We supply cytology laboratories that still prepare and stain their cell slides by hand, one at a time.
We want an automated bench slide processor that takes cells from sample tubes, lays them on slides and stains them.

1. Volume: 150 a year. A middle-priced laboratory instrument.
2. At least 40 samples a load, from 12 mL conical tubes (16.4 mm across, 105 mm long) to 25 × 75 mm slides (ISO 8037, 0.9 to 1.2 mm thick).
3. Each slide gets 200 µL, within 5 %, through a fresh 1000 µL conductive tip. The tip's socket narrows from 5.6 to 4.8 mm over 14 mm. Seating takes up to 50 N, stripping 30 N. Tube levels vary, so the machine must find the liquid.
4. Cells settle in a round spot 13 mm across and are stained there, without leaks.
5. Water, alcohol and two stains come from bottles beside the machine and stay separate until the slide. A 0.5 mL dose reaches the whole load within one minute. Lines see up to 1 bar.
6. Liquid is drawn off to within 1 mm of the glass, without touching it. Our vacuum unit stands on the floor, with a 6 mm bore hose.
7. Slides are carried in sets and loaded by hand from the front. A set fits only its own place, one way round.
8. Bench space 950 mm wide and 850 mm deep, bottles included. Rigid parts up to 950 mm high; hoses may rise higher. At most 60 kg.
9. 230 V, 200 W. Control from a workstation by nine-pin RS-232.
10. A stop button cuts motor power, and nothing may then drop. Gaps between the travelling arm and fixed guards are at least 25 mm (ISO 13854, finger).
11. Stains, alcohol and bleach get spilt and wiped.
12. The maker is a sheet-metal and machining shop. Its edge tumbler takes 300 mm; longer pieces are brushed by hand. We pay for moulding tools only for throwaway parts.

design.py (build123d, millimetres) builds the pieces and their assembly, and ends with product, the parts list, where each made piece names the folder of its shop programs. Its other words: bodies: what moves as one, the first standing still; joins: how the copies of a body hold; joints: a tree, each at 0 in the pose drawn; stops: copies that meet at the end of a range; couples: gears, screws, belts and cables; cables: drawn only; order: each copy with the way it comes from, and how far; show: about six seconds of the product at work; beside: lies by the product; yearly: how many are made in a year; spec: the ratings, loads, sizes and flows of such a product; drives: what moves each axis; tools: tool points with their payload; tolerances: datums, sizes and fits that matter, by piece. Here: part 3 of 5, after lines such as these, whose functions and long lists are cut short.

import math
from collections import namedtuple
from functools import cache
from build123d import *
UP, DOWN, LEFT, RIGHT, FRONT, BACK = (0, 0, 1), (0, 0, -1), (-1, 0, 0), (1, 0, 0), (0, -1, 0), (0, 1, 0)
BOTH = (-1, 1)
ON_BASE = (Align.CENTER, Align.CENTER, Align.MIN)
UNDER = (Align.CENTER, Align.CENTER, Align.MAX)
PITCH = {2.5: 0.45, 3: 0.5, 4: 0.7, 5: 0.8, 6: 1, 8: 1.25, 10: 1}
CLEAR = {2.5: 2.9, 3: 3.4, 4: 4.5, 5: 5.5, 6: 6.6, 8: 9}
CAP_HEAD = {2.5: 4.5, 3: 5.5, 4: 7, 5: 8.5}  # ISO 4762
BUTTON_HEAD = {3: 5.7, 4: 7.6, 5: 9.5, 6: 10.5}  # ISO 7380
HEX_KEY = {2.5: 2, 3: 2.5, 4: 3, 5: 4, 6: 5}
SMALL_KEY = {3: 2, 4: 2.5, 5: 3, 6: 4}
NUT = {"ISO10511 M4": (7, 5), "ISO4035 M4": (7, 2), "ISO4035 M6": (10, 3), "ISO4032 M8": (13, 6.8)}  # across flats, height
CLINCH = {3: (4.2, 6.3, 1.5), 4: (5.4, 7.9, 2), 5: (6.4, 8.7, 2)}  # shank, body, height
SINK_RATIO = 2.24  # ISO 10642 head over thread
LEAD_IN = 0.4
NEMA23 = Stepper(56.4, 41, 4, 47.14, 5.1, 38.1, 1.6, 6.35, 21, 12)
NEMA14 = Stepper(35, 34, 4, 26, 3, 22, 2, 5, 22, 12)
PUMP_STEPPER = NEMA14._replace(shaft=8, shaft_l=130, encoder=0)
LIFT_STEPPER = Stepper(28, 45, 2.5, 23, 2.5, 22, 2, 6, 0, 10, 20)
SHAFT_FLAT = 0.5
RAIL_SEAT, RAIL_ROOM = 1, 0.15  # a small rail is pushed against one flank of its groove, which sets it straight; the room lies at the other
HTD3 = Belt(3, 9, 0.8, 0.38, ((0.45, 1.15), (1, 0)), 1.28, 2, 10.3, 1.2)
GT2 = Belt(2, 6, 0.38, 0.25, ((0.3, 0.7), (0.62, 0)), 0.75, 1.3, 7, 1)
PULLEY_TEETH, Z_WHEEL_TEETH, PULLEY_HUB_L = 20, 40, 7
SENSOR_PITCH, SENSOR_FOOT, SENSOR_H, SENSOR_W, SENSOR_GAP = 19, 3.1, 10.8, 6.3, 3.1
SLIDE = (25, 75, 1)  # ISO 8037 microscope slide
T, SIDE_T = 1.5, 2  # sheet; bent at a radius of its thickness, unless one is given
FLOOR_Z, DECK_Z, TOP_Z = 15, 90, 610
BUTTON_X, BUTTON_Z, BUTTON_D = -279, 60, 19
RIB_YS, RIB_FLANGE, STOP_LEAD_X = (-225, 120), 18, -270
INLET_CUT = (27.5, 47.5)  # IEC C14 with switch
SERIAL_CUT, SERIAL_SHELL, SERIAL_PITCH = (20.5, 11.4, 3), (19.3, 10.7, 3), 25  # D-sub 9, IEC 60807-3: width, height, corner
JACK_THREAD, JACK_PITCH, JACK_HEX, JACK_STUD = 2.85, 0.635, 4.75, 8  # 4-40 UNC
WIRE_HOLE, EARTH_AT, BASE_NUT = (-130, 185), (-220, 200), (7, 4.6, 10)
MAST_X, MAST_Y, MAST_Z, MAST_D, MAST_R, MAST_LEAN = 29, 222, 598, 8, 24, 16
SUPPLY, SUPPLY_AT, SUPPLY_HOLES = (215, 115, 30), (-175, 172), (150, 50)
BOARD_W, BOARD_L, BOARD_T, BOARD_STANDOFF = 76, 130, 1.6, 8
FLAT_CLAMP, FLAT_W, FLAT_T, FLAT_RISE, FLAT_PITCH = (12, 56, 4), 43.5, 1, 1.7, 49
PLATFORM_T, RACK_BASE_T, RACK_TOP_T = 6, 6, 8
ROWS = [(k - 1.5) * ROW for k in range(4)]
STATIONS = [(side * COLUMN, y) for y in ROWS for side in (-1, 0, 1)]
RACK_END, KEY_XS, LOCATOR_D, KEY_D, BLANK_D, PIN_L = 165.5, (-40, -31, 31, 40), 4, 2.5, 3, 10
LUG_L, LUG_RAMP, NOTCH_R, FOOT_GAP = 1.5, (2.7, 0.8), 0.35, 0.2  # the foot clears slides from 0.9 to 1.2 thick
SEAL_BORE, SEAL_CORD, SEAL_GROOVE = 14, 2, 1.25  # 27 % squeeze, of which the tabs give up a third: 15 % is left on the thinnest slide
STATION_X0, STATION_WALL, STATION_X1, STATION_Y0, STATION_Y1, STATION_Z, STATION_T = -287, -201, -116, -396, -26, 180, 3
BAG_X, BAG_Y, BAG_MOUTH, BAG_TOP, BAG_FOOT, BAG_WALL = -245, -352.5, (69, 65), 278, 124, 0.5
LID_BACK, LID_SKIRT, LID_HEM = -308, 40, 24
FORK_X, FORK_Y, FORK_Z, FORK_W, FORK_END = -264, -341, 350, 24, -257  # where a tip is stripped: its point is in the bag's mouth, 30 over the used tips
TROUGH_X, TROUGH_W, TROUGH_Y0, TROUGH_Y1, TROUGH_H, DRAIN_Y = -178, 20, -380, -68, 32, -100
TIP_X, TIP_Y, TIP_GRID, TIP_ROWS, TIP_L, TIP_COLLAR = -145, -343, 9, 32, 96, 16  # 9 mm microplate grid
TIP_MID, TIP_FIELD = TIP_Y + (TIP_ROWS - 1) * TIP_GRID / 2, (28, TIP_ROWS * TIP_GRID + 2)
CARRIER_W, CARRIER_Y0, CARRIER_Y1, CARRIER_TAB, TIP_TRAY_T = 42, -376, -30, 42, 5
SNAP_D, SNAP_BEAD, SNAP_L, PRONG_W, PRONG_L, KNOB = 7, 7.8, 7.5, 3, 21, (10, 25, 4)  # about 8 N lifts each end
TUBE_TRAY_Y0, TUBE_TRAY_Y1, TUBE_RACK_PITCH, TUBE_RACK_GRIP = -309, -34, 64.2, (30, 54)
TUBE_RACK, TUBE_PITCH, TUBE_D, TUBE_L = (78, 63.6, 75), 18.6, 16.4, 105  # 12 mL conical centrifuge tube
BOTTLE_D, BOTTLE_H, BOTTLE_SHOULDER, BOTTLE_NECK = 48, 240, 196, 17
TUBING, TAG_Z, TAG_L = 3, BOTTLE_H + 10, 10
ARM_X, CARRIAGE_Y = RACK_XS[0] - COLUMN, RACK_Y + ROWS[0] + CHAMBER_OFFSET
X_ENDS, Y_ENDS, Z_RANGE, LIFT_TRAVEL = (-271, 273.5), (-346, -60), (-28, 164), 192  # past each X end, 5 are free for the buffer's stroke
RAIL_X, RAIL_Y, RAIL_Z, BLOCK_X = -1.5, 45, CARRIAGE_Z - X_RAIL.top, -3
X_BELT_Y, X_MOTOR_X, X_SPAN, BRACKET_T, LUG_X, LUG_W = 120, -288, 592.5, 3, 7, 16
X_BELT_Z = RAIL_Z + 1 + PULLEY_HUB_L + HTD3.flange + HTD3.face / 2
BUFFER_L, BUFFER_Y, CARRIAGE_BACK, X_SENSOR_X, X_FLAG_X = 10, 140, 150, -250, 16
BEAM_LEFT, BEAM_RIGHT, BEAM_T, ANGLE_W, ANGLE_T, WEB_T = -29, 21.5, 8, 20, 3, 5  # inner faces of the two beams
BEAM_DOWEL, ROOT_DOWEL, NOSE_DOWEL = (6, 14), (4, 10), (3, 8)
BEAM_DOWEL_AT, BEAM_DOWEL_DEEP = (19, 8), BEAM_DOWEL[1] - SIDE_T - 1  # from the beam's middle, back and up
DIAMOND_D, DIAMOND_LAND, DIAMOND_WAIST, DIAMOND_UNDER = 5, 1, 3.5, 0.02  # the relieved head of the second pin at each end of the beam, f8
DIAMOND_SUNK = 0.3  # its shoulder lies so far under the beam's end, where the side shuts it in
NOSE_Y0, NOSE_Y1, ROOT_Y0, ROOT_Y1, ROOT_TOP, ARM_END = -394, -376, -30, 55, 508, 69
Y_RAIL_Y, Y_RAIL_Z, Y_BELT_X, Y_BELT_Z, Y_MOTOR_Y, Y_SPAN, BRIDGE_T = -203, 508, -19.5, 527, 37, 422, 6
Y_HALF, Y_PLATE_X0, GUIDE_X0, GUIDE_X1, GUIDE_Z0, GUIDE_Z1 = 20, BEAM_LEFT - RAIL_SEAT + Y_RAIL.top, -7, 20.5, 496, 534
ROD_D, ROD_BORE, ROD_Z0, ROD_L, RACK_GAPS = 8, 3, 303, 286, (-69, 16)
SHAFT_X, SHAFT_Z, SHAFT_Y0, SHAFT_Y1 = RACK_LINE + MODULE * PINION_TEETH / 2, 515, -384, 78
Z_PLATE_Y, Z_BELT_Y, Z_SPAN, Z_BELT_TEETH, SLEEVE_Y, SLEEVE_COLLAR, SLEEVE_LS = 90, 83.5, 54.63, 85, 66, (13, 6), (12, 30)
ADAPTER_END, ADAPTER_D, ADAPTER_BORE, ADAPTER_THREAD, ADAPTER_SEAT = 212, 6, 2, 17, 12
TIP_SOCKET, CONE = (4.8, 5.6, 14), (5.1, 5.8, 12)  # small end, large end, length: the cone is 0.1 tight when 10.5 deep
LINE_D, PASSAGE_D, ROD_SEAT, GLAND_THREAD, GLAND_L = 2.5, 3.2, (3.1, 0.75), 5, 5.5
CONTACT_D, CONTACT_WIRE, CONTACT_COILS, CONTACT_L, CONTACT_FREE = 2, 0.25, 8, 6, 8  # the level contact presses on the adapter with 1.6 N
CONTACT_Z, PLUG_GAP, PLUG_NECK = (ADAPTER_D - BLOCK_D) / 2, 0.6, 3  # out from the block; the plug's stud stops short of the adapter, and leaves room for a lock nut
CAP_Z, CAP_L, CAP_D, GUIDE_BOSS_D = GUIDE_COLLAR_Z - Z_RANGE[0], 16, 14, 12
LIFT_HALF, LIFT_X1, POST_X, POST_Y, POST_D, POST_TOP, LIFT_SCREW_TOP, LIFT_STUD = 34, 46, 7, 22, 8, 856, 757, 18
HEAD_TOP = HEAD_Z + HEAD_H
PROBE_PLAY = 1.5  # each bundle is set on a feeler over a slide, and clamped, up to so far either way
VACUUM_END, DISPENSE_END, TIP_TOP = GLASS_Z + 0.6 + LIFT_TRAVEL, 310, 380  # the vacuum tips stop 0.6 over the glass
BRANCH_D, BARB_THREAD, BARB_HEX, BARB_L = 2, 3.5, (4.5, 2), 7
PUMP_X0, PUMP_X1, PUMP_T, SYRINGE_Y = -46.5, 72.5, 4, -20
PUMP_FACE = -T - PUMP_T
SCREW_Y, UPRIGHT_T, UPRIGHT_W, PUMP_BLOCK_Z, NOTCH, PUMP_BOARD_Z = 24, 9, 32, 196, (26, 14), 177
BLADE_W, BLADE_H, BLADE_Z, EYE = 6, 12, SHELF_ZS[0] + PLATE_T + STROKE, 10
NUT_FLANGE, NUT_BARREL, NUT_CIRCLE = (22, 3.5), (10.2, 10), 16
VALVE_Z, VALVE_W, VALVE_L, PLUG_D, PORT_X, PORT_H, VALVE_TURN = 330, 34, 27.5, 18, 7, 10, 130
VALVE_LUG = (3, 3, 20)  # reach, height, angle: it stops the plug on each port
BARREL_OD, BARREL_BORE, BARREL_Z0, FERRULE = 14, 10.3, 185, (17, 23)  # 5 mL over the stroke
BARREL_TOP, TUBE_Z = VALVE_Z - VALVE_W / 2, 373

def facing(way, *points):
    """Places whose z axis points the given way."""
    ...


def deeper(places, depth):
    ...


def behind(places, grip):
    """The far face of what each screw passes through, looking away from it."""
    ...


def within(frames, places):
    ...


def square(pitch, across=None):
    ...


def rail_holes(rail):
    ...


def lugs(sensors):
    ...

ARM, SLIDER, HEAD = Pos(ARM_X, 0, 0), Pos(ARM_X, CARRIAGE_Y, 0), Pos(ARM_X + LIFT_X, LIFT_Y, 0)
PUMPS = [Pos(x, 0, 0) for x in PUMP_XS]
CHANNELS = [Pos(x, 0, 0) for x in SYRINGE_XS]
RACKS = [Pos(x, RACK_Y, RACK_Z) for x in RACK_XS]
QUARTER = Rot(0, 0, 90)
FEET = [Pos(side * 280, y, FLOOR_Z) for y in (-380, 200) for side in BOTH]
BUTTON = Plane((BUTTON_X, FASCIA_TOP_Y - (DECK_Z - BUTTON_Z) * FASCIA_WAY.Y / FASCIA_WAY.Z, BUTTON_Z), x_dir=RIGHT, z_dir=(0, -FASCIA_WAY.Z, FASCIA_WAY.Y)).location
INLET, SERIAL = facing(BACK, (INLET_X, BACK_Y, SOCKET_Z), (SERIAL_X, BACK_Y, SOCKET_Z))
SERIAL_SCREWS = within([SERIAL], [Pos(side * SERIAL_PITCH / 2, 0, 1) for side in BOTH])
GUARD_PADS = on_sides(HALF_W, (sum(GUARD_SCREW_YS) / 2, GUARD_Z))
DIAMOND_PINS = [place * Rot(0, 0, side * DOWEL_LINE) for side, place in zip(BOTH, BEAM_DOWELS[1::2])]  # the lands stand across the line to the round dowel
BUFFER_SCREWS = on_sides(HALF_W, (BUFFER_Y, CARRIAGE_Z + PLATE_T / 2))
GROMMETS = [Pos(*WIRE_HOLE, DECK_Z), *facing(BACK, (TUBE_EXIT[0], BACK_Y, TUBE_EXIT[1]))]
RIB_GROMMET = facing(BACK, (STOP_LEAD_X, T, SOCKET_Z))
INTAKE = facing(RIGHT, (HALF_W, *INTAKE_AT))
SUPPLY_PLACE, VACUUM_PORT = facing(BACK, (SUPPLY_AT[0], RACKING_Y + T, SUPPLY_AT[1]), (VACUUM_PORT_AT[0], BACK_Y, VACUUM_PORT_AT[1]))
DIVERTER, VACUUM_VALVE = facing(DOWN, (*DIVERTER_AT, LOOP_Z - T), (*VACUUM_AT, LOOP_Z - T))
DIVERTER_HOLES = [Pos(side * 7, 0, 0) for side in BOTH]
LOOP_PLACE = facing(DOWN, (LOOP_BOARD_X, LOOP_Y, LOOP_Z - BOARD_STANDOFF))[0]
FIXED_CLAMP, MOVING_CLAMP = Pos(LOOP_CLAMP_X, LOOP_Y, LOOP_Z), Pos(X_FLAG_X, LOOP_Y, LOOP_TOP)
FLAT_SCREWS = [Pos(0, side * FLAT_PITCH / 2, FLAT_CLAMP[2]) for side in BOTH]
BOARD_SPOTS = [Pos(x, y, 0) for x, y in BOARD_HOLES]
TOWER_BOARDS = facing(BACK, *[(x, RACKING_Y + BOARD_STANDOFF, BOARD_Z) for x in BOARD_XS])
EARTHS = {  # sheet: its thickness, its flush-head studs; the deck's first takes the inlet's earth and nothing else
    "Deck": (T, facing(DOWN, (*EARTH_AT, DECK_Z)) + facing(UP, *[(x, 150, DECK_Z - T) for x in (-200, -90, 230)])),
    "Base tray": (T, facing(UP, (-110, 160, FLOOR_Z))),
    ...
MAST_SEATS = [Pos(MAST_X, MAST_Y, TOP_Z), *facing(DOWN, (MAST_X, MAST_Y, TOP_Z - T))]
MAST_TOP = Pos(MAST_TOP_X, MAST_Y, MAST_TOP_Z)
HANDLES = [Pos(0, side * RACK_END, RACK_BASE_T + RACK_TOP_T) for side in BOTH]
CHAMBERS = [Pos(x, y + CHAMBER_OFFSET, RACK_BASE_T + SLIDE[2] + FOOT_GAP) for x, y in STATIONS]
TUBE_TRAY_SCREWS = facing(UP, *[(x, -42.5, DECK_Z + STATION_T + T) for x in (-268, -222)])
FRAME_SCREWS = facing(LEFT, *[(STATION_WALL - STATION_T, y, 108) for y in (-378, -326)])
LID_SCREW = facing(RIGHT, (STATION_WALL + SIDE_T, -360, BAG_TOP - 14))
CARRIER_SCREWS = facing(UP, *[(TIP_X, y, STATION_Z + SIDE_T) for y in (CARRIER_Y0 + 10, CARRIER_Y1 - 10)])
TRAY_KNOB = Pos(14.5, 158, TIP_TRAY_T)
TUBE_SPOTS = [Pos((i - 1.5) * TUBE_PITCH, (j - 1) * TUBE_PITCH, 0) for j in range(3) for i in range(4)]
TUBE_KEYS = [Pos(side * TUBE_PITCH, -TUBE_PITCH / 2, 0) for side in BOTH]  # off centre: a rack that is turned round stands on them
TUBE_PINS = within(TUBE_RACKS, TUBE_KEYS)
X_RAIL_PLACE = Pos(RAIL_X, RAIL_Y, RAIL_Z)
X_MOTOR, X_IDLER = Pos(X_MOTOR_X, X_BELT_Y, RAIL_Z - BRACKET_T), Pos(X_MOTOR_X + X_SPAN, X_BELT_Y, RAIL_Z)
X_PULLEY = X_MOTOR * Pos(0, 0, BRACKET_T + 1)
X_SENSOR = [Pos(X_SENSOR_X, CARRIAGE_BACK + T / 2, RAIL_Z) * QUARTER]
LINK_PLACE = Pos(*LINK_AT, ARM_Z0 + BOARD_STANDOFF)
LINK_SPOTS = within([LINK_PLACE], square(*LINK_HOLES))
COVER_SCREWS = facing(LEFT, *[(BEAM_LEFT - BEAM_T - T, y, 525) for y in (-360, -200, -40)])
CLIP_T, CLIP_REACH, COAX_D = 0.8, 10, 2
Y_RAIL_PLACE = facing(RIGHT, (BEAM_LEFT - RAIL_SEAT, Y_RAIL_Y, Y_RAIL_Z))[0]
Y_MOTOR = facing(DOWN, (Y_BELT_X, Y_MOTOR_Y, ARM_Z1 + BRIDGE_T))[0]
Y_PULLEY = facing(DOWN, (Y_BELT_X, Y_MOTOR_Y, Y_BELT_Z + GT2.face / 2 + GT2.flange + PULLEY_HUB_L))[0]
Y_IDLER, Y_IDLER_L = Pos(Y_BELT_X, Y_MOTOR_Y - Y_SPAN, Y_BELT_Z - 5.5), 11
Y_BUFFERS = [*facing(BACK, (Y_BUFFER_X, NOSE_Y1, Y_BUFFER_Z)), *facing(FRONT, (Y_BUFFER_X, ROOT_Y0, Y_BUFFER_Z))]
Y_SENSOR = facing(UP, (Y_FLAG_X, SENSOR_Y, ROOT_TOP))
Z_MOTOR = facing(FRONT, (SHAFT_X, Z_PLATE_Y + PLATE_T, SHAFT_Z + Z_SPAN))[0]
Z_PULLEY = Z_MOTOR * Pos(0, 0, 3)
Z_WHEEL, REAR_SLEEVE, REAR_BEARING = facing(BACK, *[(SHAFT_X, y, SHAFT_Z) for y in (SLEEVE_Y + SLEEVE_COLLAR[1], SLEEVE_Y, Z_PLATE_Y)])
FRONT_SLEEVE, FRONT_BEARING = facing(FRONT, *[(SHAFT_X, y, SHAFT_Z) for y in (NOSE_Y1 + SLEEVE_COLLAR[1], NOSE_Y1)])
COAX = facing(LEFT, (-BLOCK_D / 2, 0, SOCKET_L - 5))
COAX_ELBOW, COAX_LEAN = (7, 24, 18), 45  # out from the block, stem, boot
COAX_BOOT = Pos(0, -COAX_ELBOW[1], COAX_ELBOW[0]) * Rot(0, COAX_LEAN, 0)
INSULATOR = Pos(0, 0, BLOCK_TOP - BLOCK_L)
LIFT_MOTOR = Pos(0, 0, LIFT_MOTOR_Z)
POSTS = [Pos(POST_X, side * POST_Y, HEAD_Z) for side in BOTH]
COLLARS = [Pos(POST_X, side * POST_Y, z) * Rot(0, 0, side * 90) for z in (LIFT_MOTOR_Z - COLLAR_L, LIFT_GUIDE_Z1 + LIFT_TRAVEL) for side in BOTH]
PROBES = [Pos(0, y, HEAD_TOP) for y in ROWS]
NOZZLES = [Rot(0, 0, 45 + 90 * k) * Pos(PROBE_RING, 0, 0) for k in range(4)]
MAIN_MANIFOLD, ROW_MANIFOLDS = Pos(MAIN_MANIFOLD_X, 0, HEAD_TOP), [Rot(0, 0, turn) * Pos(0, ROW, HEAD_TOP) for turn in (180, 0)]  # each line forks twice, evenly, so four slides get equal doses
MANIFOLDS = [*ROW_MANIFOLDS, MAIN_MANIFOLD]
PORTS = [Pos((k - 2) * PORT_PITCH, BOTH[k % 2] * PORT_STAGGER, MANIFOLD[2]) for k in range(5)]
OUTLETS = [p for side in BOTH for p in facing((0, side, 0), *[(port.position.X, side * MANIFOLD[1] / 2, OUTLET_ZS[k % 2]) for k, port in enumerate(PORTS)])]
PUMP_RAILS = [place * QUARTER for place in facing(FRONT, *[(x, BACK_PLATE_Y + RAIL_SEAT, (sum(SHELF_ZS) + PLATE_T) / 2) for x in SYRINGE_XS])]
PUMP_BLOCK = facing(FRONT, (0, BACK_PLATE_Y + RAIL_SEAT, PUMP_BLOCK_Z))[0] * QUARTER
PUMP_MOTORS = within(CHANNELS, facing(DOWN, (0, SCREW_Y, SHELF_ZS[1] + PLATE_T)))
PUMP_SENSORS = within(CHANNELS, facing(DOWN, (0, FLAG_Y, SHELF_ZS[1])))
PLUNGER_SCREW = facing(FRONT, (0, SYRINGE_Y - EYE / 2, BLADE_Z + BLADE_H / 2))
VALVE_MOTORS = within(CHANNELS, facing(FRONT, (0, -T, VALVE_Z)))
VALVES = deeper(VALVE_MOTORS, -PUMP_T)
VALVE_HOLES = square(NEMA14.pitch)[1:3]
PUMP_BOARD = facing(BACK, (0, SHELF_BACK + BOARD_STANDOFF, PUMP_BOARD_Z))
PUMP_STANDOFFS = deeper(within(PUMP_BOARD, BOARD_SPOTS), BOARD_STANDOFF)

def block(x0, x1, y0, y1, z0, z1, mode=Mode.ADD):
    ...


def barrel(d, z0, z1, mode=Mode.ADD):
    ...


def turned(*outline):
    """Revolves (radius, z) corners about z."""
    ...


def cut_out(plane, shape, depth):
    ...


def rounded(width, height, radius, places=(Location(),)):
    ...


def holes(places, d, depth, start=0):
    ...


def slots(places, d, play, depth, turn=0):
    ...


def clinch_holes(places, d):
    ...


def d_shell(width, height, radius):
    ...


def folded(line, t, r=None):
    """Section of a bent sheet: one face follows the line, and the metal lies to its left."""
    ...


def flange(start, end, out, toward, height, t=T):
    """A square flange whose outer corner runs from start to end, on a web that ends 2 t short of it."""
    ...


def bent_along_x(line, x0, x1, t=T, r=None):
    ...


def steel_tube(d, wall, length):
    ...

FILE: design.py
def make_tip_tray():  # a fork at each end snaps over a sleeve on the carrier
    middle, length = (CARRIER_Y0 + CARRIER_Y1) / 2, CARRIER_Y1 - CARRIER_Y0 - 10
    front, rear = [Pos(0, screw.position.Y - middle, TIP_TRAY_T) for screw in CARRIER_SCREWS]
    with BuildPart() as tray:
        with BuildSketch():
            RectangleRounded(CARRIER_W - 1, length, 2)
            with Locations((0, TIP_MID - middle)):
                with GridLocations(TIP_GRID, TIP_GRID, 3, TIP_ROWS):
                    Circle(3.15, mode=Mode.SUBTRACT)
            with GridLocations(1, length, 1, 2):
                SlotOverall(2 * PRONG_L, 2 * PRONG_W, rotation=90, mode=Mode.SUBTRACT)
            with GridLocations(5 * PRONG_W, length, 2, 2):
                SlotOverall(2 * PRONG_L, PRONG_W, rotation=90, mode=Mode.SUBTRACT)
        extrude(amount=TIP_TRAY_T)
        holes([front], SNAP_D + 0.1, TIP_TRAY_T)
        slots([rear], SNAP_D + 0.1, 1, TIP_TRAY_T, 90)
        holes([TRAY_KNOB], 4, TIP_TRAY_T)
    return tray.part


def make_bag_frame():
    t, top, back = STATION_T, BAG_TOP - BAG_WALL, LID_BACK - SIDE_T
    x0, y0 = STATION_X0 + 2 * SIDE_T, STATION_Y0 + 2 * SIDE_T
    with BuildPart() as frame:
        block(x0, STATION_WALL - 2 * t, y0, back - 2 * t, top - t, top)
        flange((STATION_WALL, y0, top), (STATION_WALL, back - 2 * t, top), RIGHT, DOWN, top - 98, t)
        flange((x0, back, top), (STATION_WALL - 2 * t, back, top), BACK, DOWN, 22, t)
        cut_out(Plane.XY.offset(top), rounded(*BAG_MOUTH, 6, [Pos(BAG_X, BAG_Y)]), t)
        holes(FRAME_SCREWS, CLEAR[4], t)
        clinch_holes(LID_SCREW, 3)
    return frame.part


def make_stripper_lid():
    t, top = SIDE_T, BAG_TOP + SIDE_T
    x0, x1, y0, y1 = STATION_X0 + 2 * t, STATION_WALL - t, STATION_Y0 + 2 * t, LID_BACK - 2 * t
    slot, fork_top = ADAPTER_D + 0.5, FORK_Z + t
    cheek = [(y0, BAG_TOP), (y0, top + 10), (FORK_Y - FORK_W / 2, FORK_Z - 10), (FORK_Y - FORK_W / 2, fork_top), (FORK_Y + FORK_W / 2, fork_top), (FORK_Y + FORK_W / 2, FORK_Z - 10), (y1, top + 10), (y1, BAG_TOP)]
    with BuildPart() as lid:  # its left cheek rises to a fork, beyond the staining head's reach, that holds a used tip back as the rod rises
        extrude(Plane.XZ.offset(-y0) * folded([(FORK_END, fork_top), (STATION_X0, fork_top), (STATION_X0, BAG_TOP), (x0 + t, BAG_TOP)], t), amount=y1 - y0, dir=BACK)
        with BuildSketch(Plane.YZ.offset(STATION_X0)):
            Polygon(*cheek, align=None)
        extrude(amount=FORK_END - STATION_X0, dir=RIGHT, mode=Mode.INTERSECT)
        with BuildSketch(Plane.XY.offset(FORK_Z)):
            with Locations((FORK_END, FORK_Y)):
                SlotCenterToCenter(2 * (FORK_END - FORK_X) + slot, slot)
                RegularPolygon(slot / 2 + 2, 4)  # leads the adapter in
        extrude(amount=t, mode=Mode.SUBTRACT)
        block(x0, x1, y0, y1, BAG_TOP, top)
        flange((x0, STATION_Y0, top), (x1, STATION_Y0, top), FRONT, DOWN, LID_SKIRT, t)
        flange((x0, LID_BACK, top), (x1, LID_BACK, top), BACK, DOWN, LID_HEM, t)
        flange((STATION_WALL + t, y0, top), (STATION_WALL + t, y1, top), RIGHT, DOWN, LID_HEM, t)
        cut_out(Plane.XY.offset(top), rounded(BAG_MOUTH[0] - 2, BAG_MOUTH[1] - 8, 4, [Pos(BAG_X, BAG_Y - 3)]), t)
        holes(LID_SCREW, CLEAR[3], t)
    return lid.part


def make_tube_tray():
    z, x0, x1 = DECK_Z + STATION_T, STATION_X0 + 2 * T, STATION_WALL - 4
    y0, y1 = TUBE_TRAY_Y0 + 2 * T, TUBE_TRAY_Y1 - 2 * T
    with BuildPart() as tray:
        block(x0, x1, y0, y1, z, z + T)
        flange((STATION_X0, y0, z), (STATION_X0, y1, z), LEFT, UP, STATION_Z - z)
        for y, out in ((TUBE_TRAY_Y0, FRONT), (TUBE_TRAY_Y1, BACK)):
            flange((x0, y, z), (x1, y, z), out, UP, STATION_Z - z)
        holes(TUBE_TRAY_SCREWS, CLEAR[4], T)
        holes(TUBE_PINS, LOCATOR_D + 0.4, T)
    return tray.part


def make_tube_rack():
    w, length, height = TUBE_RACK
    notch = TUBE_RACK_GRIP[0] / 2 + 0.1
    with BuildPart() as rack:
        bent_along_x([(length / 2, height), (-length / 2, height), (-length / 2, 0), (length / 2, 0)], -w / 2, w / 2)
        block(-notch, notch, length / 2 - SIDE_T, length / 2, 0, height, Mode.SUBTRACT)  # the back's tabs lie in these notches
        holes(deeper(TUBE_KEYS, -T), LOCATOR_D + 0.4, T)
        holes(deeper(TUBE_SPOTS, -height), TUBE_D + 0.5, T)
        holes(deeper(TUBE_SPOTS, -T), 6, T)
    return rack.part


def make_tube_rack_back():  # its shoulders carry the rack's top plate, and its tabs take a push on the grip straight down to the tray
    (w, length, height), (grip_w, grip_h) = TUBE_RACK, TUBE_RACK_GRIP
    with BuildPart() as back:
        with BuildSketch(Plane.XZ.offset(-length / 2)) as outline:
            with Locations((0, height / 2)):
                Rectangle(w, height - 2 * T)
            Rectangle(grip_w, height + grip_h, align=(Align.CENTER, Align.MIN))  # the grip stands 24 over the tubes
            fillet(outline.vertices().group_by(Axis.Y)[-1], 4)
        extrude(amount=SIDE_T)
    return back.part


# ================================================================ bought parts
def hexagon(across, z0, z1, mode=Mode.ADD):
    with BuildSketch(Plane.XY.offset(z0)) as section:
        RegularPolygon(across / 2, 6, major_radius=False)
    extrude(section.sketch, amount=z1 - z0, mode=mode)


@cache
def make_standard(name):
    """A screw, nut or pin by its standard's name."""
    kind, size = name.split()
    d, length = (*map(float, size.lstrip("M").split("x")), 0)[:2]
    tip = [(0, -length), (0.38 * d, -length), (d / 2, 0.12 * d - length)]
    with BuildPart() as part:
        if kind == "ISO4762":
            r = CAP_HEAD[d] / 2
            turned(*tip, (d / 2, 0), (r, 0), (r, 0.9 * d), (0.9 * r, d), (0, d))
            hexagon(HEX_KEY[d], 0.45 * d, d, Mode.SUBTRACT)
        elif kind == "ISO7380":
            r, high = BUTTON_HEAD[d] / 2, 0.55 * d
            turned(*tip, (d / 2, 0), (r, 0), (r, 0.15 * high), (0.9 * r, 0.45 * high), (0.7 * r, 0.8 * high), (0.45 * r, high), (0, high))
            hexagon(SMALL_KEY[d], 0.35 * high, high, Mode.SUBTRACT)
        elif kind == "ISO10642":
            turned(*tip, (d / 2, (1 - SINK_RATIO) * d / 2), (SINK_RATIO * d / 2, 0), (0, 0))
            hexagon(SMALL_KEY[d], -0.44 * d, 0, Mode.SUBTRACT)
        elif kind == "ISO4026":
            turned(*tip, (d / 2, 0), (0, 0))
            hexagon(d / 2, -0.39 * min(length, 4), 0, Mode.SUBTRACT)
        elif kind == "ISO2338":
            turned((0, 0), (0.4 * d, 0), (d / 2, 0.1 * d), (d / 2, length - 0.1 * d), (0.4 * d, length), (0, length))
        elif name in NUT:
            across, high = NUT[name]
            hexagon(across, 0, high)
            barrel(d, 0, high, Mode.SUBTRACT)
        elif kind == "CLINCH":
            shank, body, high = CLINCH[d]
            turned((d / 2, -0.9), (shank / 2, -0.9), (shank / 2, 0), (body / 2, 0), (body / 2, high), (d / 2, high))
        elif kind == "STANDOFF":
            turned((d / 2, 0), (CLINCH[d][0] / 2, 0), (CLINCH[d][0] / 2, length), (d / 2, length))
        elif kind == "STUD":
            turned((0, 0), (d / 2, 0), (d / 2, length - 0.12 * d), (0.38 * d, length), (0, length))
    return part.part

def make_stepper(m):
    with BuildPart() as motor:
        Box(m.side, m.side, m.length, align=UNDER)
        chamfer(motor.edges().filter_by(Axis.Z), m.corner)
        barrel(m.pilot, 0, m.boss)
        if m.brake:
            barrel(m.side, -m.length - m.brake, -m.length)
        if m.encoder:
            barrel(m.side - 6, -m.length - m.brake - m.encoder, -m.length)
        if m is NEMA23:  # bolted through its flange
            with Locations(*deeper(square(m.side - 7), 5)):
                Box(12, 12, m.length + m.encoder, align=UNDER, mode=Mode.SUBTRACT)
        holes(square(m.pitch), m.screw, 5 if m is NEMA23 else 4.5)
        holes([Pos(0, 0, m.boss)], m.shaft + 0.2, m.boss + (7 if m.shaft_l else m.length + m.brake + m.encoder))
    return motor.part


def make_stepper_shaft(m):
    with BuildPart() as shaft:
        turned((0, -6.8), (m.shaft / 2, -6.8), (m.shaft / 2, m.shaft_l - LEAD_IN), (m.shaft / 2 - LEAD_IN, m.shaft_l), (0, m.shaft_l))
        if m is not PUMP_STEPPER:
            block(-m.shaft, m.shaft, m.shaft / 2 - SHAFT_FLAT, m.shaft, 4, m.shaft_l, Mode.SUBTRACT)
    return shaft.part


def make_lead_nut():
    with BuildPart() as nut:
        barrel(NUT_BARREL[0], -NUT_BARREL[1], NUT_FLANGE[1] + 1.5)
        barrel(NUT_FLANGE[0], 0, NUT_FLANGE[1])
        barrel(PUMP_STEPPER.shaft + 0.1, -NUT_BARREL[1], NUT_FLANGE[1] + 1.5, Mode.SUBTRACT)
        with PolarLocations(NUT_CIRCLE / 2, 4, 45):
            Cylinder(1.75, NUT_FLANGE[1], align=ON_BASE, mode=Mode.SUBTRACT)
    return nut.part


def make_lift_screw():
    with BuildPart() as screw:
        barrel(LIFT_STEPPER.shaft, 0, LIFT_SCREW_TOP - HEAD_TOP)
        barrel(4, -LIFT_STUD, 0)
    return screw.part


def rail_section(rail, play):
    w, n, h = rail.width / 2 + play, rail.waist / 2 + play, rail.height
    side = [(w, -play), (w, 0.45 * h), (n, 0.58 * h), (n, 0.68 * h), (w, 0.8 * h), (w, h + play)]
    with BuildSketch(Plane.YZ) as section:
        Polygon(*side, *[(-y, z) for y, z in side[::-1]], align=None)
    return section.sketch


def make_rail(rail):
    with BuildPart() as bar:
        extrude(rail_section(rail, 0), amount=rail.length / 2, both=True)
        holes(rail_holes(rail), rail.hole, rail.height)
        holes(rail_holes(rail), rail.head, rail.sink, -rail.sink)
    return bar.part


def make_rail_block(rail):
    with BuildPart() as carriage:
        block(-rail.steel_l / 2, rail.steel_l / 2, -rail.block_w / 2, rail.block_w / 2, rail.gap, rail.top)
        block(-rail.block_l / 2, rail.block_l / 2, 0.3 - rail.block_w / 2, rail.block_w / 2 - 0.3, rail.gap, rail.top - 0.5)
        extrude(rail_section(rail, 0.05), amount=rail.block_l, both=True, mode=Mode.SUBTRACT)
        holes(deeper(square(rail.along, rail.across), -rail.top), rail.thread, rail.deep)
    return carriage.part


def toothed_rim(belt, teeth, z):
    """Teeth between two flanges, from z up."""
    r = teeth * belt.pitch / math.tau - belt.land
    with BuildSketch(Plane.XY.offset(z + belt.flange)) as rim:
        Circle(r)
        with PolarLocations(r, teeth):
            Polygon((0.3, belt.mouth / 2 + 0.1), (-belt.groove, belt.mouth / 3), (-belt.groove, -belt.mouth / 3), (0.3, -belt.mouth / 2 - 0.1), align=None, mode=Mode.SUBTRACT)
    extrude(rim.sketch, amount=belt.face)
    for low in (z, z + belt.flange + belt.face):
        barrel(round(2 * r + 3.5), low, low + belt.flange)


def hub_screw(seat, length):
    return facing(BACK, (0, seat + length, PULLEY_HUB_L / 2))


def make_pulley(belt, teeth, bore, hub):
    with BuildPart() as pulley:
        barrel(hub, 0, PULLEY_HUB_L)
        toothed_rim(belt, teeth, PULLEY_HUB_L)
        barrel(bore, 0, 3 * PULLEY_HUB_L, Mode.SUBTRACT)
        holes(hub_screw(0, hub), 3, hub)
    return pulley.part


def make_idler(belt, bore, middle):
    with BuildPart() as wheel:
        toothed_rim(belt, PULLEY_TEETH, middle - belt.face / 2 - belt.flange)
        barrel(bore + 4.1, 0, 2 * middle, Mode.SUBTRACT)
    return wheel.part


def make_belt(belt, n1, n2, span):
    """Round two pulleys, at the origin and at x = span."""
    r1, r2 = n1 * belt.pitch / math.tau, n2 * belt.pitch / math.tau
    a = math.asin((r1 - r2) / span)
    run, wrap = span * math.cos(a), r2 * (math.pi - 2 * a)
    loop = 2 * run + wrap + r1 * (math.pi + 2 * a)
    teeth = round(loop / belt.pitch)

    def point(s, h):
        s %= loop
        if s < run:
            return (r1 + h) * math.sin(a) + s * math.cos(a), (r1 + h) * math.cos(a) - s * math.sin(a)
        if s < run + wrap:
            t = math.pi / 2 - a - (s - run) / r2
            return span + (r2 + h) * math.cos(t), (r2 + h) * math.sin(t)
        if s < 2 * run + wrap:
            s -= run + wrap
            return span + (r2 + h) * math.sin(a) - s * math.cos(a), -(r2 + h) * math.cos(a) - s * math.sin(a)
        t = a - math.pi / 2 - (s - 2 * run - wrap) / r1
        return (r1 + h) * math.cos(t), (r1 + h) * math.sin(t)

    tooth = [(-u, d) for u, d in belt.tooth[::-1]] + list(belt.tooth)
    inside = [(*point(k * loop / teeth + u, -belt.land - d), -belt.width / 2) for k in range(teeth) for u, d in tooth]
    top1, top2 = point(0, belt.back), point(run, belt.back)
    with BuildPart() as band:
        with BuildLine(Plane.XY.offset(-belt.width / 2)) as back:
            Line(top1, top2)
            ThreePointArc(top2, (span + r2 + belt.back, 0), (top2[0], -top2[1]))
            Line((top2[0], -top2[1]), (top1[0], -top1[1]))
            ThreePointArc((top1[0], -top1[1]), (-r1 - belt.back, 0), top1)
        extrude(Face(back.wire(), [Wire.make_polygon(inside)]), amount=belt.width, dir=UP)
    return band.part


def make_sleeve(bore, outside, length):
    return steel_tube(outside, (outside - bore) / 2, length)


def make_diamond_pin():  # sets the beam level about its round dowel, and takes up the scatter of the distance between them
    d, length = BEAM_DOWEL
    r, head, land = d / 2, (DIAMOND_D - DIAMOND_UNDER) / 2, DIAMOND_LAND / 2
    with BuildPart() as pin:
        turned((0, 0), (r - LEAD_IN, 0), (r, LEAD_IN), (r, BEAM_DOWEL_DEEP), (head, BEAM_DOWEL_DEEP), (head, length - LEAD_IN), (head - LEAD_IN, length), (0, length))
        with BuildSketch(Plane.XY.offset(BEAM_DOWEL_DEEP)):
            Polygon((DIAMOND_WAIST / 2, 0), (land, head), (r, head), (r, -head), (land, -head), align=None)
            mirror(about=Plane.YZ)
        extrude(amount=length - BEAM_DOWEL_DEEP, dir=UP, mode=Mode.SUBTRACT)
    return pin.part


def make_slot_sensor():
    with BuildPart() as sensor:
        Box(SENSOR_PITCH + 5.5, SENSOR_W, SENSOR_FOOT, align=ON_BASE)
        for side in BOTH:
            block(side * SENSOR_GAP / 2, side * 6, -SENSOR_W / 2, SENSOR_W / 2, SENSOR_FOOT, SENSOR_H)
        holes(lugs([Location()]), 3.3, SENSOR_FOOT)
    return sensor.part


def make_foot():
    with BuildPart() as foot:
        turned((2.65, 0), (2.65, -4.2), (5.5, -4.2), (5.5, -FLOOR_Z), (11.5, -FLOOR_Z), (12.7, 1.2 - FLOOR_Z), (15, 0))
    return foot.part


def make_grommet(hole, bore, panel):
    r, lip = hole / 2, hole / 2 + 1.5
    with BuildPart() as grommet:
        turned((bore / 2, 2), (bore / 2, -panel - 2), (lip, -panel - 2), (lip, -panel), (r, -panel), (r, 0), (lip, 0), (lip, 2))
    return grommet.part


def make_x_buffer():
    with BuildPart() as buffer:
        barrel(15, 0, BUFFER_L)
        holes(facing(DOWN, (0, 0, 0)), 4, 5)
    return buffer.part


def make_y_buffer():
    with BuildPart() as buffer:
        barrel(10, 0, Y_ENDS[0] - Y_HALF - NOSE_Y1)
        barrel(4, -6, 0)
    return buffer.part


def make_standoff():
    with BuildPart() as standoff:
        hexagon(5.5, 0, BOARD_STANDOFF)
        barrel(3, -6, 0)
        holes([Pos(0, 0, BOARD_STANDOFF)], 3, 6)
    return standoff.part


def make_thumb_screw(length):
    with BuildPart() as screw:
        turned((0, -length), (1.5, -length), (1.5, 0), (3, 0), (3, 5), (6, 5), (6, 7.2), (5.7, 7.5), (0, 7.5))
    return screw.part


def make_power_supply():
    length, w, height = SUPPLY
    with BuildPart() as supply:
        block(-length / 2, length / 2 - 17, -w / 2, w / 2, 0, height)
        block(length / 2 - 17, length / 2, -w / 2, w / 2, 0, 1.5)
        block(length / 2 - 17, length / 2 - 2, 3 - w / 2, 32, 1.5, 17)  # terminal strip
        with Locations(*[(length / 2 - 9, y, 17) for y in SUPPLY_TERMINALS]):
            Cylinder(3.3, 2.5, align=ON_BASE)
        holes(behind(square(*SUPPLY_HOLES), 0), 4, 5)
    return supply.part


SUPPLY_TERMINALS = [-49.5 + 9.5 * k for k in range(9)]


def make_mains_inlet():
    w, h = INLET_CUT
    with BuildPart() as inlet:
        extrude(rounded(w + 3.5, h + 4, 2), amount=3)
        extrude(rounded(w - 0.4, h - 0.4, 2.3), amount=-24)
        with BuildSketch(Plane.XY.offset(3)):
            with Locations((0, -13.5)):
                Polygon((-12.3, -8.3), (12.3, -8.3), (12.3, 3.3), (7.3, 8.3), (-7.3, 8.3), (-12.3, 3.3), align=None)
        extrude(amount=-16.5, mode=Mode.SUBTRACT)
        with Locations((-7, -15.5, -14), (7, -15.5, -14), (0, -11.5, -14)):
            Box(2, 4, 15.5, align=ON_BASE)
        with Locations((-7, 14, -24), (7, 14, -24), (0, -11.5, -24)):
            Box(0.8, 4.8, 8, align=UNDER)
        block(-9, 9, 8, 20, 3, 5.5)  # rocker
        block(-12, 12, -3.5, 4, 3, 3.8)  # fuse drawer
        with BuildSketch(Plane.XZ):
            for side in BOTH:  # snaps behind the panel
                Polygon(*[(side * x, z) for x, z in ((w / 2 - 0.5, -T - 0.1), (w / 2 - 0.5, -T - 7), (w / 2 + 0.7, -T - 0.1))][::side], align=None)
        extrude(amount=4, both=True)
    return inlet.part


def make_serial_socket():
    with BuildPart() as socket:
        extrude(rounded(31, 12.5, 1), amount=1)
        extrude(d_shell(16.3, 7.9, 2.5), amount=7)
        extrude(d_shell(*SERIAL_SHELL), amount=-9)
        holes([Pos(side * SERIAL_PITCH / 2, 0, 1) for side in BOTH], 3.1, 1)
    return socket.part


def make_jack_post():
    with BuildPart() as post:
        hexagon(JACK_HEX, 0, 4.8)
        barrel(JACK_THREAD, -JACK_STUD, 0)
        barrel(JACK_THREAD, 1, 4.8, Mode.SUBTRACT)
    return post.part


def make_jack_nut():
    with BuildPart() as nut:
        hexagon(JACK_HEX, 0, 2.4)
        barrel(JACK_THREAD, 0, 2.4, Mode.SUBTRACT)
    return nut.part


def make_base_nut():
    across, high, flange_d = BASE_NUT
    with BuildPart() as nut:
        turned((0, 0), (flange_d / 2, 0), (flange_d / 2, 0.8), (across / 2, 1.4), (0, 1.4))
        hexagon(across, 0, high)
        barrel(4, 0, high, Mode.SUBTRACT)
    return nut.part


def make_stop_button():
    r = BUTTON_D / 2
    with BuildPart() as button:
        turned((0, -32), (r - 1.5, -32), (r - 1.5, -14), (r, -14), (r, 0), (r + 1.5, 0), (r + 1.5, 0.8), (r - 1, 2), (r - 2.5, 2), (r - 2.5, 1), (r - 3, 1), (r - 3, 2.5), (0, 3))
    return button.part


def make_button_nut():
    with BuildPart() as nut:
        hexagon(BUTTON_D + 3, 0, 3)
        barrel(BUTTON_D, 0, 3, Mode.SUBTRACT)
    return nut.part


def make_earth_tag():
    with BuildPart() as tag:
        barrel(8, 0, 0.8)
        block(0, 12, -2, 2, 0, 0.8)
        block(9, 18, -2.5, 2.5, 0, 4.5)
        barrel(4.3, 0, 0.8, Mode.SUBTRACT)
    return tag.part


def make_solenoid_valve():
    with BuildPart() as valve:
        Box(22, 22, 18, align=ON_BASE)
        barrel(19, 18, 46)
        holes(behind(DIVERTER_HOLES, 0), 3, 6)
    return valve.part


def make_coax_plug():  # an elbow: its stem rises beside the block, and its boot lies level, so that the lead stays under the guard rail
    with BuildPart() as plug:
        barrel(4, CONTACT_Z + PLUG_GAP, PLUG_NECK)
        barrel(8, PLUG_NECK, 2 * COAX_ELBOW[0] - PLUG_NECK)
        with Locations(*facing(FRONT, (0, 0, COAX_ELBOW[0]))):
            Cylinder(3, COAX_ELBOW[1] + 3, align=ON_BASE)
        with Locations(COAX_BOOT):
            Cone(2.8, 1.8, COAX_ELBOW[2], align=ON_BASE)
        barrel(CONTACT_D + 0.1, CONTACT_Z, CONTACT_Z + CONTACT_L, Mode.SUBTRACT)  # the contact spring seats on the core's terminal
    return plug.part


def make_coax_clip():
    r = COAX_D / 2 + 0.2
    with BuildPart() as clip:
        block(-4, 4, -4, CLIP_REACH, 0, CLIP_T)
        with Locations(*facing(RIGHT, (0, CLIP_REACH, r + CLIP_T))):
            Cylinder(r + CLIP_T, 8)
            Cylinder(r, 8, mode=Mode.SUBTRACT)
        barrel(3.2, 0, CLIP_T, Mode.SUBTRACT)
    return clip.part


def make_flat_clamp():
    with BuildPart() as clamp:
        Box(*FLAT_CLAMP, align=ON_BASE)
        with Locations((0, 0, FLAT_RISE)):
            Box(FLAT_CLAMP[0], FLAT_W, FLAT_T, mode=Mode.SUBTRACT)
        holes(FLAT_SCREWS, CLEAR[3], FLAT_CLAMP[2])
    return clamp.part


def make_vacuum_port():
    with BuildPart() as port:
        turned((1, -20), (1.2, -20), (1.6, -16), (1.3, -16), (1.3, -12), (4, -12), (4, 0), (3, 0), (3, 10), (3.5, 10), (3, 15), (3.5, 15), (2.8, 20), (1, 20))
        hexagon(13, 0, 4)
        barrel(2, 0, 4, Mode.SUBTRACT)
    return port.part


def make_small_barb(d):
    with BuildPart() as barb:
        turned((0, -BARB_THREAD), (1.5, -BARB_THREAD), (1.5, 0), (d / 2, 0), (d / 2, BARB_L - 2.5), (d / 2 + 0.25, BARB_L - 2.5), (d / 2 - 0.05, BARB_L), (0, BARB_L))
        hexagon(BARB_HEX[0], 0, BARB_HEX[1])
        barrel(d - 0.5, -BARB_THREAD, BARB_L, Mode.SUBTRACT)
    return barb.part


def make_line_ferrule():
    bore, mouth = LINE_D / 2, 3 + 0.3 * (ADAPTER_D - PITCH[ADAPTER_D] - PASSAGE_D)
    with BuildPart() as ferrule:
        turned((bore, 0), (2.4, 0), (2.4, 2), (PASSAGE_D / 2, mouth), (PASSAGE_D / 2 - 0.15, mouth + 0.3), (bore, mouth + 0.3))
    return ferrule.part


def make_line_gland():
    with BuildPart() as gland:
        turned((0, -GLAND_L), (GLAND_THREAD / 2, -GLAND_L), (GLAND_THREAD / 2, 3), (4, 3), (4, 8.5), (2.5, 10), (0, 10))
        hexagon(8, 0, 2.5)
        barrel(LINE_D, -GLAND_L, 10, Mode.SUBTRACT)
    return gland.part


def make_line_tag():
    with BuildPart() as tag:
        barrel(TUBING + 2, 0, TAG_L)
        block(0, 9, -0.4, 0.4, 0, TAG_L)
        barrel(TUBING, 0, TAG_L, Mode.SUBTRACT)
    return tag.part


def make_tray_knob():
    d, high, stud = KNOB
    with BuildPart() as knob:
        turned((0, -stud), (2, -stud), (2, 0), (d / 2 - 1, 0), (d / 2 - 2, high / 2), (d / 2, high - 5), (d / 2, high - 1), (d / 2 - 1, high), (0, high))
    return knob.part


def make_drain_barb():
    with BuildPart() as barb:
        turned((2, -8), (5, -8), (5, 0), (3, 0), (3, 9), (3.5, 9), (3, 14), (3.5, 14), (3, 19), (3.5, 19), (2.8, 25), (2, 25))
        hexagon(14, 0, 5)
        barrel(4, 0, 5, Mode.SUBTRACT)
    return barb.part


def lug_section(z0, play):
    with BuildSketch(Plane.XZ) as section:
        with Locations((PLUG_D / 2 - 1, z0)):
            Rectangle(VALVE_LUG[0] + 1 + play, VALVE_LUG[1] + 2 * play, align=(Align.MIN, Align.MIN))
    return section.sketch


def make_valve_body():
    level = PUMP_FACE - SYRINGE_Y
    ports = facing(BACK, *[(side * PORT_X, VALVE_W / 2 + PORT_H, level) for side in BOTH])
    with BuildPart() as body:
        Box(VALVE_W, VALVE_W, VALVE_L, align=ON_BASE)
        chamfer(body.edges().filter_by(Axis.Z), 1.5)
        with Locations(*ports):
            Cylinder(4, PORT_H, align=UNDER)  # 1/4-28 tube fittings
        holes(ports, 2.4, PORT_H + 3)
        holes(ports, 1.5, PORT_H + VALVE_W / 2 - 3)
        holes(facing(FRONT, (0, -VALVE_W / 2, level)), 6, 6)  # M6 syringe port
        holes(facing(FRONT, (0, -VALVE_W / 2, level)), 1.5, VALVE_W / 2)
        barrel(PLUG_D + 0.06, 0, 24, Mode.SUBTRACT)
        revolve(lug_section(0, 0.2), Axis.Z, VALVE_TURN + VALVE_LUG[2], mode=Mode.SUBTRACT)
        holes(deeper(VALVE_HOLES, -VALVE_L), CLEAR[3], VALVE_L)
    return body.part


def make_valve_plug():
    level = PUMP_FACE - SYRINGE_Y
    with BuildPart() as plug:
        barrel(PLUG_D, 0.2, 23.9)
        revolve(Rot(0, 0, VALVE_TURN) * lug_section(0.2, 0), Axis.Z, VALVE_LUG[2])
        with BuildSketch():  # keyed by the flat of the motor's shaft
            Circle(NEMA14.shaft / 2)
            with Locations((0, NEMA14.shaft - SHAFT_FLAT)):
                Rectangle(NEMA14.shaft, NEMA14.shaft, mode=Mode.SUBTRACT)
        extrude(amount=19, mode=Mode.SUBTRACT)
        with BuildSketch(Plane.YZ) as groove:  # joins the syringe to one of the two ports
            with Locations((-PLUG_D / 2, level)):
                Rectangle(3, 1.5)
        revolve(groove.sketch, Axis.Z, VALVE_TURN, mode=Mode.SUBTRACT)
    return plug.part


def make_syringe_barrel():
    r, bore, top = BARREL_OD / 2, BARREL_BORE / 2, BARREL_TOP
    with BuildPart() as glass:
        turned((bore, BARREL_Z0 + 2), (r, BARREL_Z0 + 2), (r, top), (3, top), (3, top + 5.5), (0.75, top + 5.5), (0.75, top - 10), (bore, top - 10))
    return glass.part


def make_syringe_ferrule():
    r, top = FERRULE[0] / 2, BARREL_Z0 + FERRULE[1]
    with BuildPart() as ferrule:
        turned((3.2, BARREL_Z0), (r - 1, BARREL_Z0), (r, BARREL_Z0 + 1), (r, top - 4), (BARREL_OD / 2 + 0.3, top), (BARREL_OD / 2, top), (BARREL_OD / 2, BARREL_Z0 + 2), (3.2, BARREL_Z0 + 2))
    return ferrule.part


def make_syringe_plunger():
    top = BARREL_TOP - 10.5
    with BuildPart() as plunger:
        block(-EYE / 2, EYE / 2, -EYE / 2, EYE / 2, BLADE_Z, BLADE_Z + BLADE_H)
        barrel(6, BLADE_Z + BLADE_H, top)
        barrel(BARREL_BORE - 0.04, top - 8, top)  # PTFE tip
        holes(facing(FRONT, (0, -EYE / 2, BLADE_Z + BLADE_H / 2)), 3.2, EYE)
    return plunger.part


def make_slide():
    with BuildPart() as slide:
        Box(*SLIDE, align=ON_BASE)
    return slide.part


def make_o_ring():
    with BuildPart() as seal:
        Torus((SEAL_BORE + SEAL_CORD) / 2, SEAL_CORD / 2)
    return seal.part


def make_pipette_tip():
    end = TIP_COLLAR - TIP_L
    with BuildPart() as tip:
        turned((0.53, end), (0.9, end), (3, -30), (3, 0), (3.8, 0), (3.8, TIP_COLLAR), (TIP_SOCKET[1] / 2, TIP_COLLAR), (TIP_SOCKET[0] / 2, TIP_COLLAR - TIP_SOCKET[2]), (TIP_SOCKET[0] / 2, -30))
    return tip.part


def make_sample_tube():
    r = TUBE_D / 2
    with BuildPart() as tube:
        turned((0, 0), (2.2, 0), (r, 22), (r, TUBE_L), (r - 1, TUBE_L), (r - 1, 22), (1.4, 1), (0, 1))
    return tube.part


def make_waste_bag():
    w, length = BAG_MOUTH[0] - 0.4, BAG_MOUTH[1] - 0.4
    with BuildPart() as bag:
        with BuildSketch(Plane.XY.offset(BAG_TOP - BAG_WALL)):
            RectangleRounded(w + 5, length + 5, 8)
        extrude(amount=BAG_WALL)
        for inset, mode in ((0, Mode.ADD), (BAG_WALL, Mode.SUBTRACT)):
            levels = ((BAG_TOP, 0), (BAG_TOP - 50, 0), (BAG_FOOT + 30, 1), (BAG_FOOT + 6, 4), (BAG_FOOT + inset, 12))
            loft([Plane.XY.offset(z) * rounded(w - less - 2 * inset, length - less - 2 * inset, 6.5 - inset) for z, less in levels], ruled=True, mode=mode)
    return bag.part


@cache
def make_bottle():
    r, neck = BOTTLE_D / 2, BOTTLE_NECK / 2
    with BuildPart() as bottle:
        with BuildSketch(Plane.XZ) as wall:
            Polygon((0, 0), (r, 0), (r, BOTTLE_SHOULDER), (neck, BOTTLE_SHOULDER + 14), (neck, BOTTLE_H), (neck - 1.2, BOTTLE_H), (neck - 1.2, BOTTLE_SHOULDER + 13.4), (r - 1, BOTTLE_SHOULDER - 0.5), (r - 1, 1), (0, 1), align=None)
            for corner, radius in (((r, 0), 6), ((r - 1, 1), 5), ((r, BOTTLE_SHOULDER), 14), ((r - 1, BOTTLE_SHOULDER - 0.5), 13)):
                fillet(wall.vertices().sort_by_distance((*corner, 0))[0], radius)
        revolve(axis=Axis.Z)
    return bottle.part


def make_bottle_cap():
    neck = BOTTLE_NECK / 2
    with BuildPart() as cap:
        turned((neck, -24), (neck + 1.8, -24), (neck + 1.8, 0), (neck - 1, 4), (1.6, 4), (1.6, 0), (neck, 0))
    return cap.part


# ================================================================ where each copy stands
HERE = [Location()]
A, S, H = [ARM], [SLIDER], [HEAD]
SYRINGES = within(PUMPS, CHANNELS)
FOOT_SCREWS = behind(FEET, 4.2)
EARTH_PADS = [pad for t, studs in EARTHS.values() for pad in deeper(studs, -t)]
EARTH_TAGS = deeper(EARTH_PADS, -BASE_NUT[1])
DRAIN = facing(DOWN, (TROUGH_X, DRAIN_Y, STATION_Z))
X_IDLER_L, X_PULLEY_HUB, PULLEY_HUB, Z_WHEEL_HUB, SHIM_T = 21.5, 14, 16, 18, 2
X_IDLER_SCREW = deeper([X_IDLER], -X_IDLER_L)
Z_LEAN = math.degrees(math.asin((Z_WHEEL_TEETH - PULLEY_TEETH) * GT2.pitch / math.tau / Z_SPAN))
Z_RUN_TEETH = Z_SPAN * math.cos(math.radians(Z_LEAN)) / GT2.pitch
Z_WHEEL_TURN = Rot(0, 0, 180 - Z_LEAN)  # both wheels stand with their grooves under the belt's teeth
Z_PULLEY_TURN = Rot(0, 0, Z_LEAN - Z_RUN_TEETH % 1 * 360 / PULLEY_TEETH)
TOWER_SPOTS, PUMP_SPOTS = within(TOWER_BOARDS, BOARD_SPOTS), within(PUMPS, within(PUMP_BOARD, BOARD_SPOTS))
TIP_TRAY_Z = STATION_Z + SIDE_T
TIP_TRAY = Pos(TIP_X, (CARRIER_Y0 + CARRIER_Y1) / 2, TIP_TRAY_Z)
AT = {
    "Deck rib": [Pos(0, y, 0) for y in RIB_YS],
    "Foot": FEET,
    "Beam diamond pin": deeper(DIAMOND_PINS, BEAM_DOWEL_DEEP + DIAMOND_SUNK),
    "Stop button": [BUTTON],
    "Stop button nut": behind([BUTTON], T),
    "Mains inlet": [INLET],
    "Serial socket": [SERIAL],
    "Socket screw": SERIAL_SCREWS,
    "Socket nut": behind(SERIAL_SCREWS, 1 + T),
    "Earth base nut": EARTH_PADS,
    "Earth tag": EARTH_TAGS,
    "Grommet": GROMMETS + within([Pos(0, y, 0) for y in RIB_YS], RIB_GROMMET),
    "Intake grommet": INTAKE,
    "Guard pad": GUARD_PADS,
    "Mast": [Pos(MAST_X, MAST_Y, MAST_Z)],
    "Mast washer": MAST_SEATS,
    "Flat cable clamp": [FIXED_CLAMP, ARM * MOVING_CLAMP],
    "Tube holder": [MAST_TOP],
    "Power supply": [SUPPLY_PLACE],
    "Diverter valve": [DIVERTER],
    "Vacuum valve": [VACUUM_VALVE],
    "Vacuum port": [VACUUM_PORT],
    "Drive board": TOWER_BOARDS[:1] + within(PUMPS, PUMP_BOARD),
    "Control board": TOWER_BOARDS[1:],
    "Link board": within(A, [LINK_PLACE]),
    "Loop board": [LOOP_PLACE],
    "Board standoff": within(A, deeper(LINK_SPOTS, BOARD_STANDOFF)) + within(PUMPS, PUMP_STANDOFFS),
    "Slot sensor": X_SENSOR + within(A, Y_SENSOR) + within(PUMPS, PUMP_SENSORS),
    "X rail": [X_RAIL_PLACE],
    "X rail block": [Pos(ARM_X + BLOCK_X, RAIL_Y, RAIL_Z)],
    "X motor": [X_MOTOR],
    "X motor shaft": [X_MOTOR],
    "X pulley": [X_PULLEY],
    "X idler": [X_IDLER * Rot(0, 0, X_SPAN / HTD3.pitch % 1 * 360 / PULLEY_TEETH)],
    "X idler sleeve": [X_IDLER],
    "X belt": [Pos(X_MOTOR_X, X_BELT_Y, X_BELT_Z)],
    "X buffer": behind(BUFFER_SCREWS, SIDE_T),
    **dict.fromkeys(("X carriage", "X belt lug", "X belt clamp", "X flag", "Left beam", "Right beam", "Arm cover", "Arm nose", "Y motor bridge", "Z motor plate"), A),
    "Y rail": within(A, [Y_RAIL_PLACE]),
    "Y rail block": within(S, facing(RIGHT, (BEAM_LEFT - RAIL_SEAT, 0, Y_RAIL_Z))),
    **dict.fromkeys(("Y motor", "Y motor shaft"), within(A, [Y_MOTOR])),
    "Y pulley": within(A, [Y_PULLEY]),
    **dict.fromkeys(("Y idler", "Y idler sleeve"), within(A, [Y_IDLER])),
    "Y belt": [ARM * Pos(Y_BELT_X, Y_MOTOR_Y, Y_BELT_Z) * Rot(0, 0, -90)],
    "Y buffer": within(A, Y_BUFFERS),
    **dict.fromkeys(("Y carriage", "Y belt clamp", "Z guide"), S),
    "Z motor": within(A, [Z_MOTOR]),
    "Z motor shaft": [ARM * Z_MOTOR * Z_PULLEY_TURN],
    "Z pulley": [ARM * Z_PULLEY * Z_PULLEY_TURN],
    "Z wheel": [ARM * Z_WHEEL * Z_WHEEL_TURN],
    "Z belt": [ARM * facing(BACK, (SHAFT_X, Z_BELT_Y, SHAFT_Z))[0] * Rot(0, 0, -90)],
    "Z shim": within(A, deeper([REAR_BEARING], SHIM_T)),
    **dict.fromkeys(("Shaft bearing outer ring", "Shaft bearing inner ring"), within(A, [FRONT_BEARING, REAR_BEARING])),
    "Front sleeve": within(A, [FRONT_SLEEVE]),
    "Rear sleeve": [ARM * REAR_SLEEVE * QUARTER],
    "Z shaft": within(A, facing(BACK, (SHAFT_X, SHAFT_Y0, SHAFT_Z))),
    "Z pinion": within(S, facing(BACK, (SHAFT_X, 0, SHAFT_Z))),
    "Pinion bush": within(S, facing(BACK, (SHAFT_X, -Y_HALF, SHAFT_Z))),
    "Z rod": [SLIDER * Pos(0, 0, ROD_Z0)],
    "Rod cap": [SLIDER * Pos(0, 0, CAP_Z)],
    "Line gland": [SLIDER * Pos(0, 0, CAP_Z + CAP_L)],
    "Line ferrule": [SLIDER * INSULATOR * Pos(0, 0, ADAPTER_SEAT)],
    "Insulating block": [SLIDER * INSULATOR],
    "Tip adapter": [SLIDER * Pos(0, 0, ADAPTER_END)],
    "Coax plug": within([SLIDER * INSULATOR], COAX),
    "Contact spring": within([SLIDER * INSULATOR], deeper(COAX, -CONTACT_Z)),
    "Coax clip": within(A, COVER_SCREWS[1:2]),
    **dict.fromkeys(("Lift guide", "Lift motor plate", "Lift cover", "Head bar", "Bundle yoke"), H),
    "Manifold": within(H, MANIFOLDS),
    "Lift motor": within(H, [LIFT_MOTOR]),
    "Lift screw": [HEAD * Pos(0, 0, HEAD_TOP)],
    "Lift post": within(H, POSTS),
    "Stop collar": within(H, COLLARS),
    "Probe holder": within(H, deeper(PROBES, -PROBE_PLAY)),
    "Vacuum tip": [HEAD * Pos(0, y, VACUUM_END) for y in ROWS],
    "Dispense tip": within([HEAD * Pos(0, y, DISPENSE_END) for y in ROWS], NOZZLES),
    "Inlet barb": within(H, within(MANIFOLDS, PORTS) + within([MAIN_MANIFOLD], OUTLETS)),
    "Branch barb": within(H, within(ROW_MANIFOLDS, OUTLETS)),
    **dict.fromkeys(("Pump plate", "Pump foot", "Pump shelf", "Pump back"), PUMPS),
    "Plunger carriage": SYRINGES,
    "Pump rail": within(PUMPS, PUMP_RAILS),
    "Pump rail block": within(SYRINGES, [PUMP_BLOCK]),
    "Lead nut": within(SYRINGES, [Pos(0, SCREW_Y, BLADE_Z + BLADE_H)]),
    **dict.fromkeys(("Pump motor", "Lead screw"), within(PUMPS, PUMP_MOTORS)),
    **dict.fromkeys(("Valve motor", "Valve motor shaft"), within(PUMPS, VALVE_MOTORS)),
    **dict.fromkeys(("Valve body", "Valve plug"), within(PUMPS, VALVES)),
    **dict.fromkeys(("Syringe barrel", "Syringe ferrule", "Syringe plunger"), within(SYRINGES, [Pos(0, SYRINGE_Y, 0)])),
    "Plunger thumb screw": within(SYRINGES, PLUNGER_SCREW),
    "Rack base": RACKS,

    "Rack top": deeper(RACKS, -RACK_BASE_T),
    "Rack handle": within(RACKS, HANDLES),
    "Microscope slide": within(RACKS, [Pos(x, y, RACK_BASE_T) for x, y in STATIONS]),
    "Settling chamber": within(RACKS, CHAMBERS),
    "Chamber seal": within(RACKS, deeper(CHAMBERS, (FOOT_GAP - SEAL_GROOVE) / 2)),
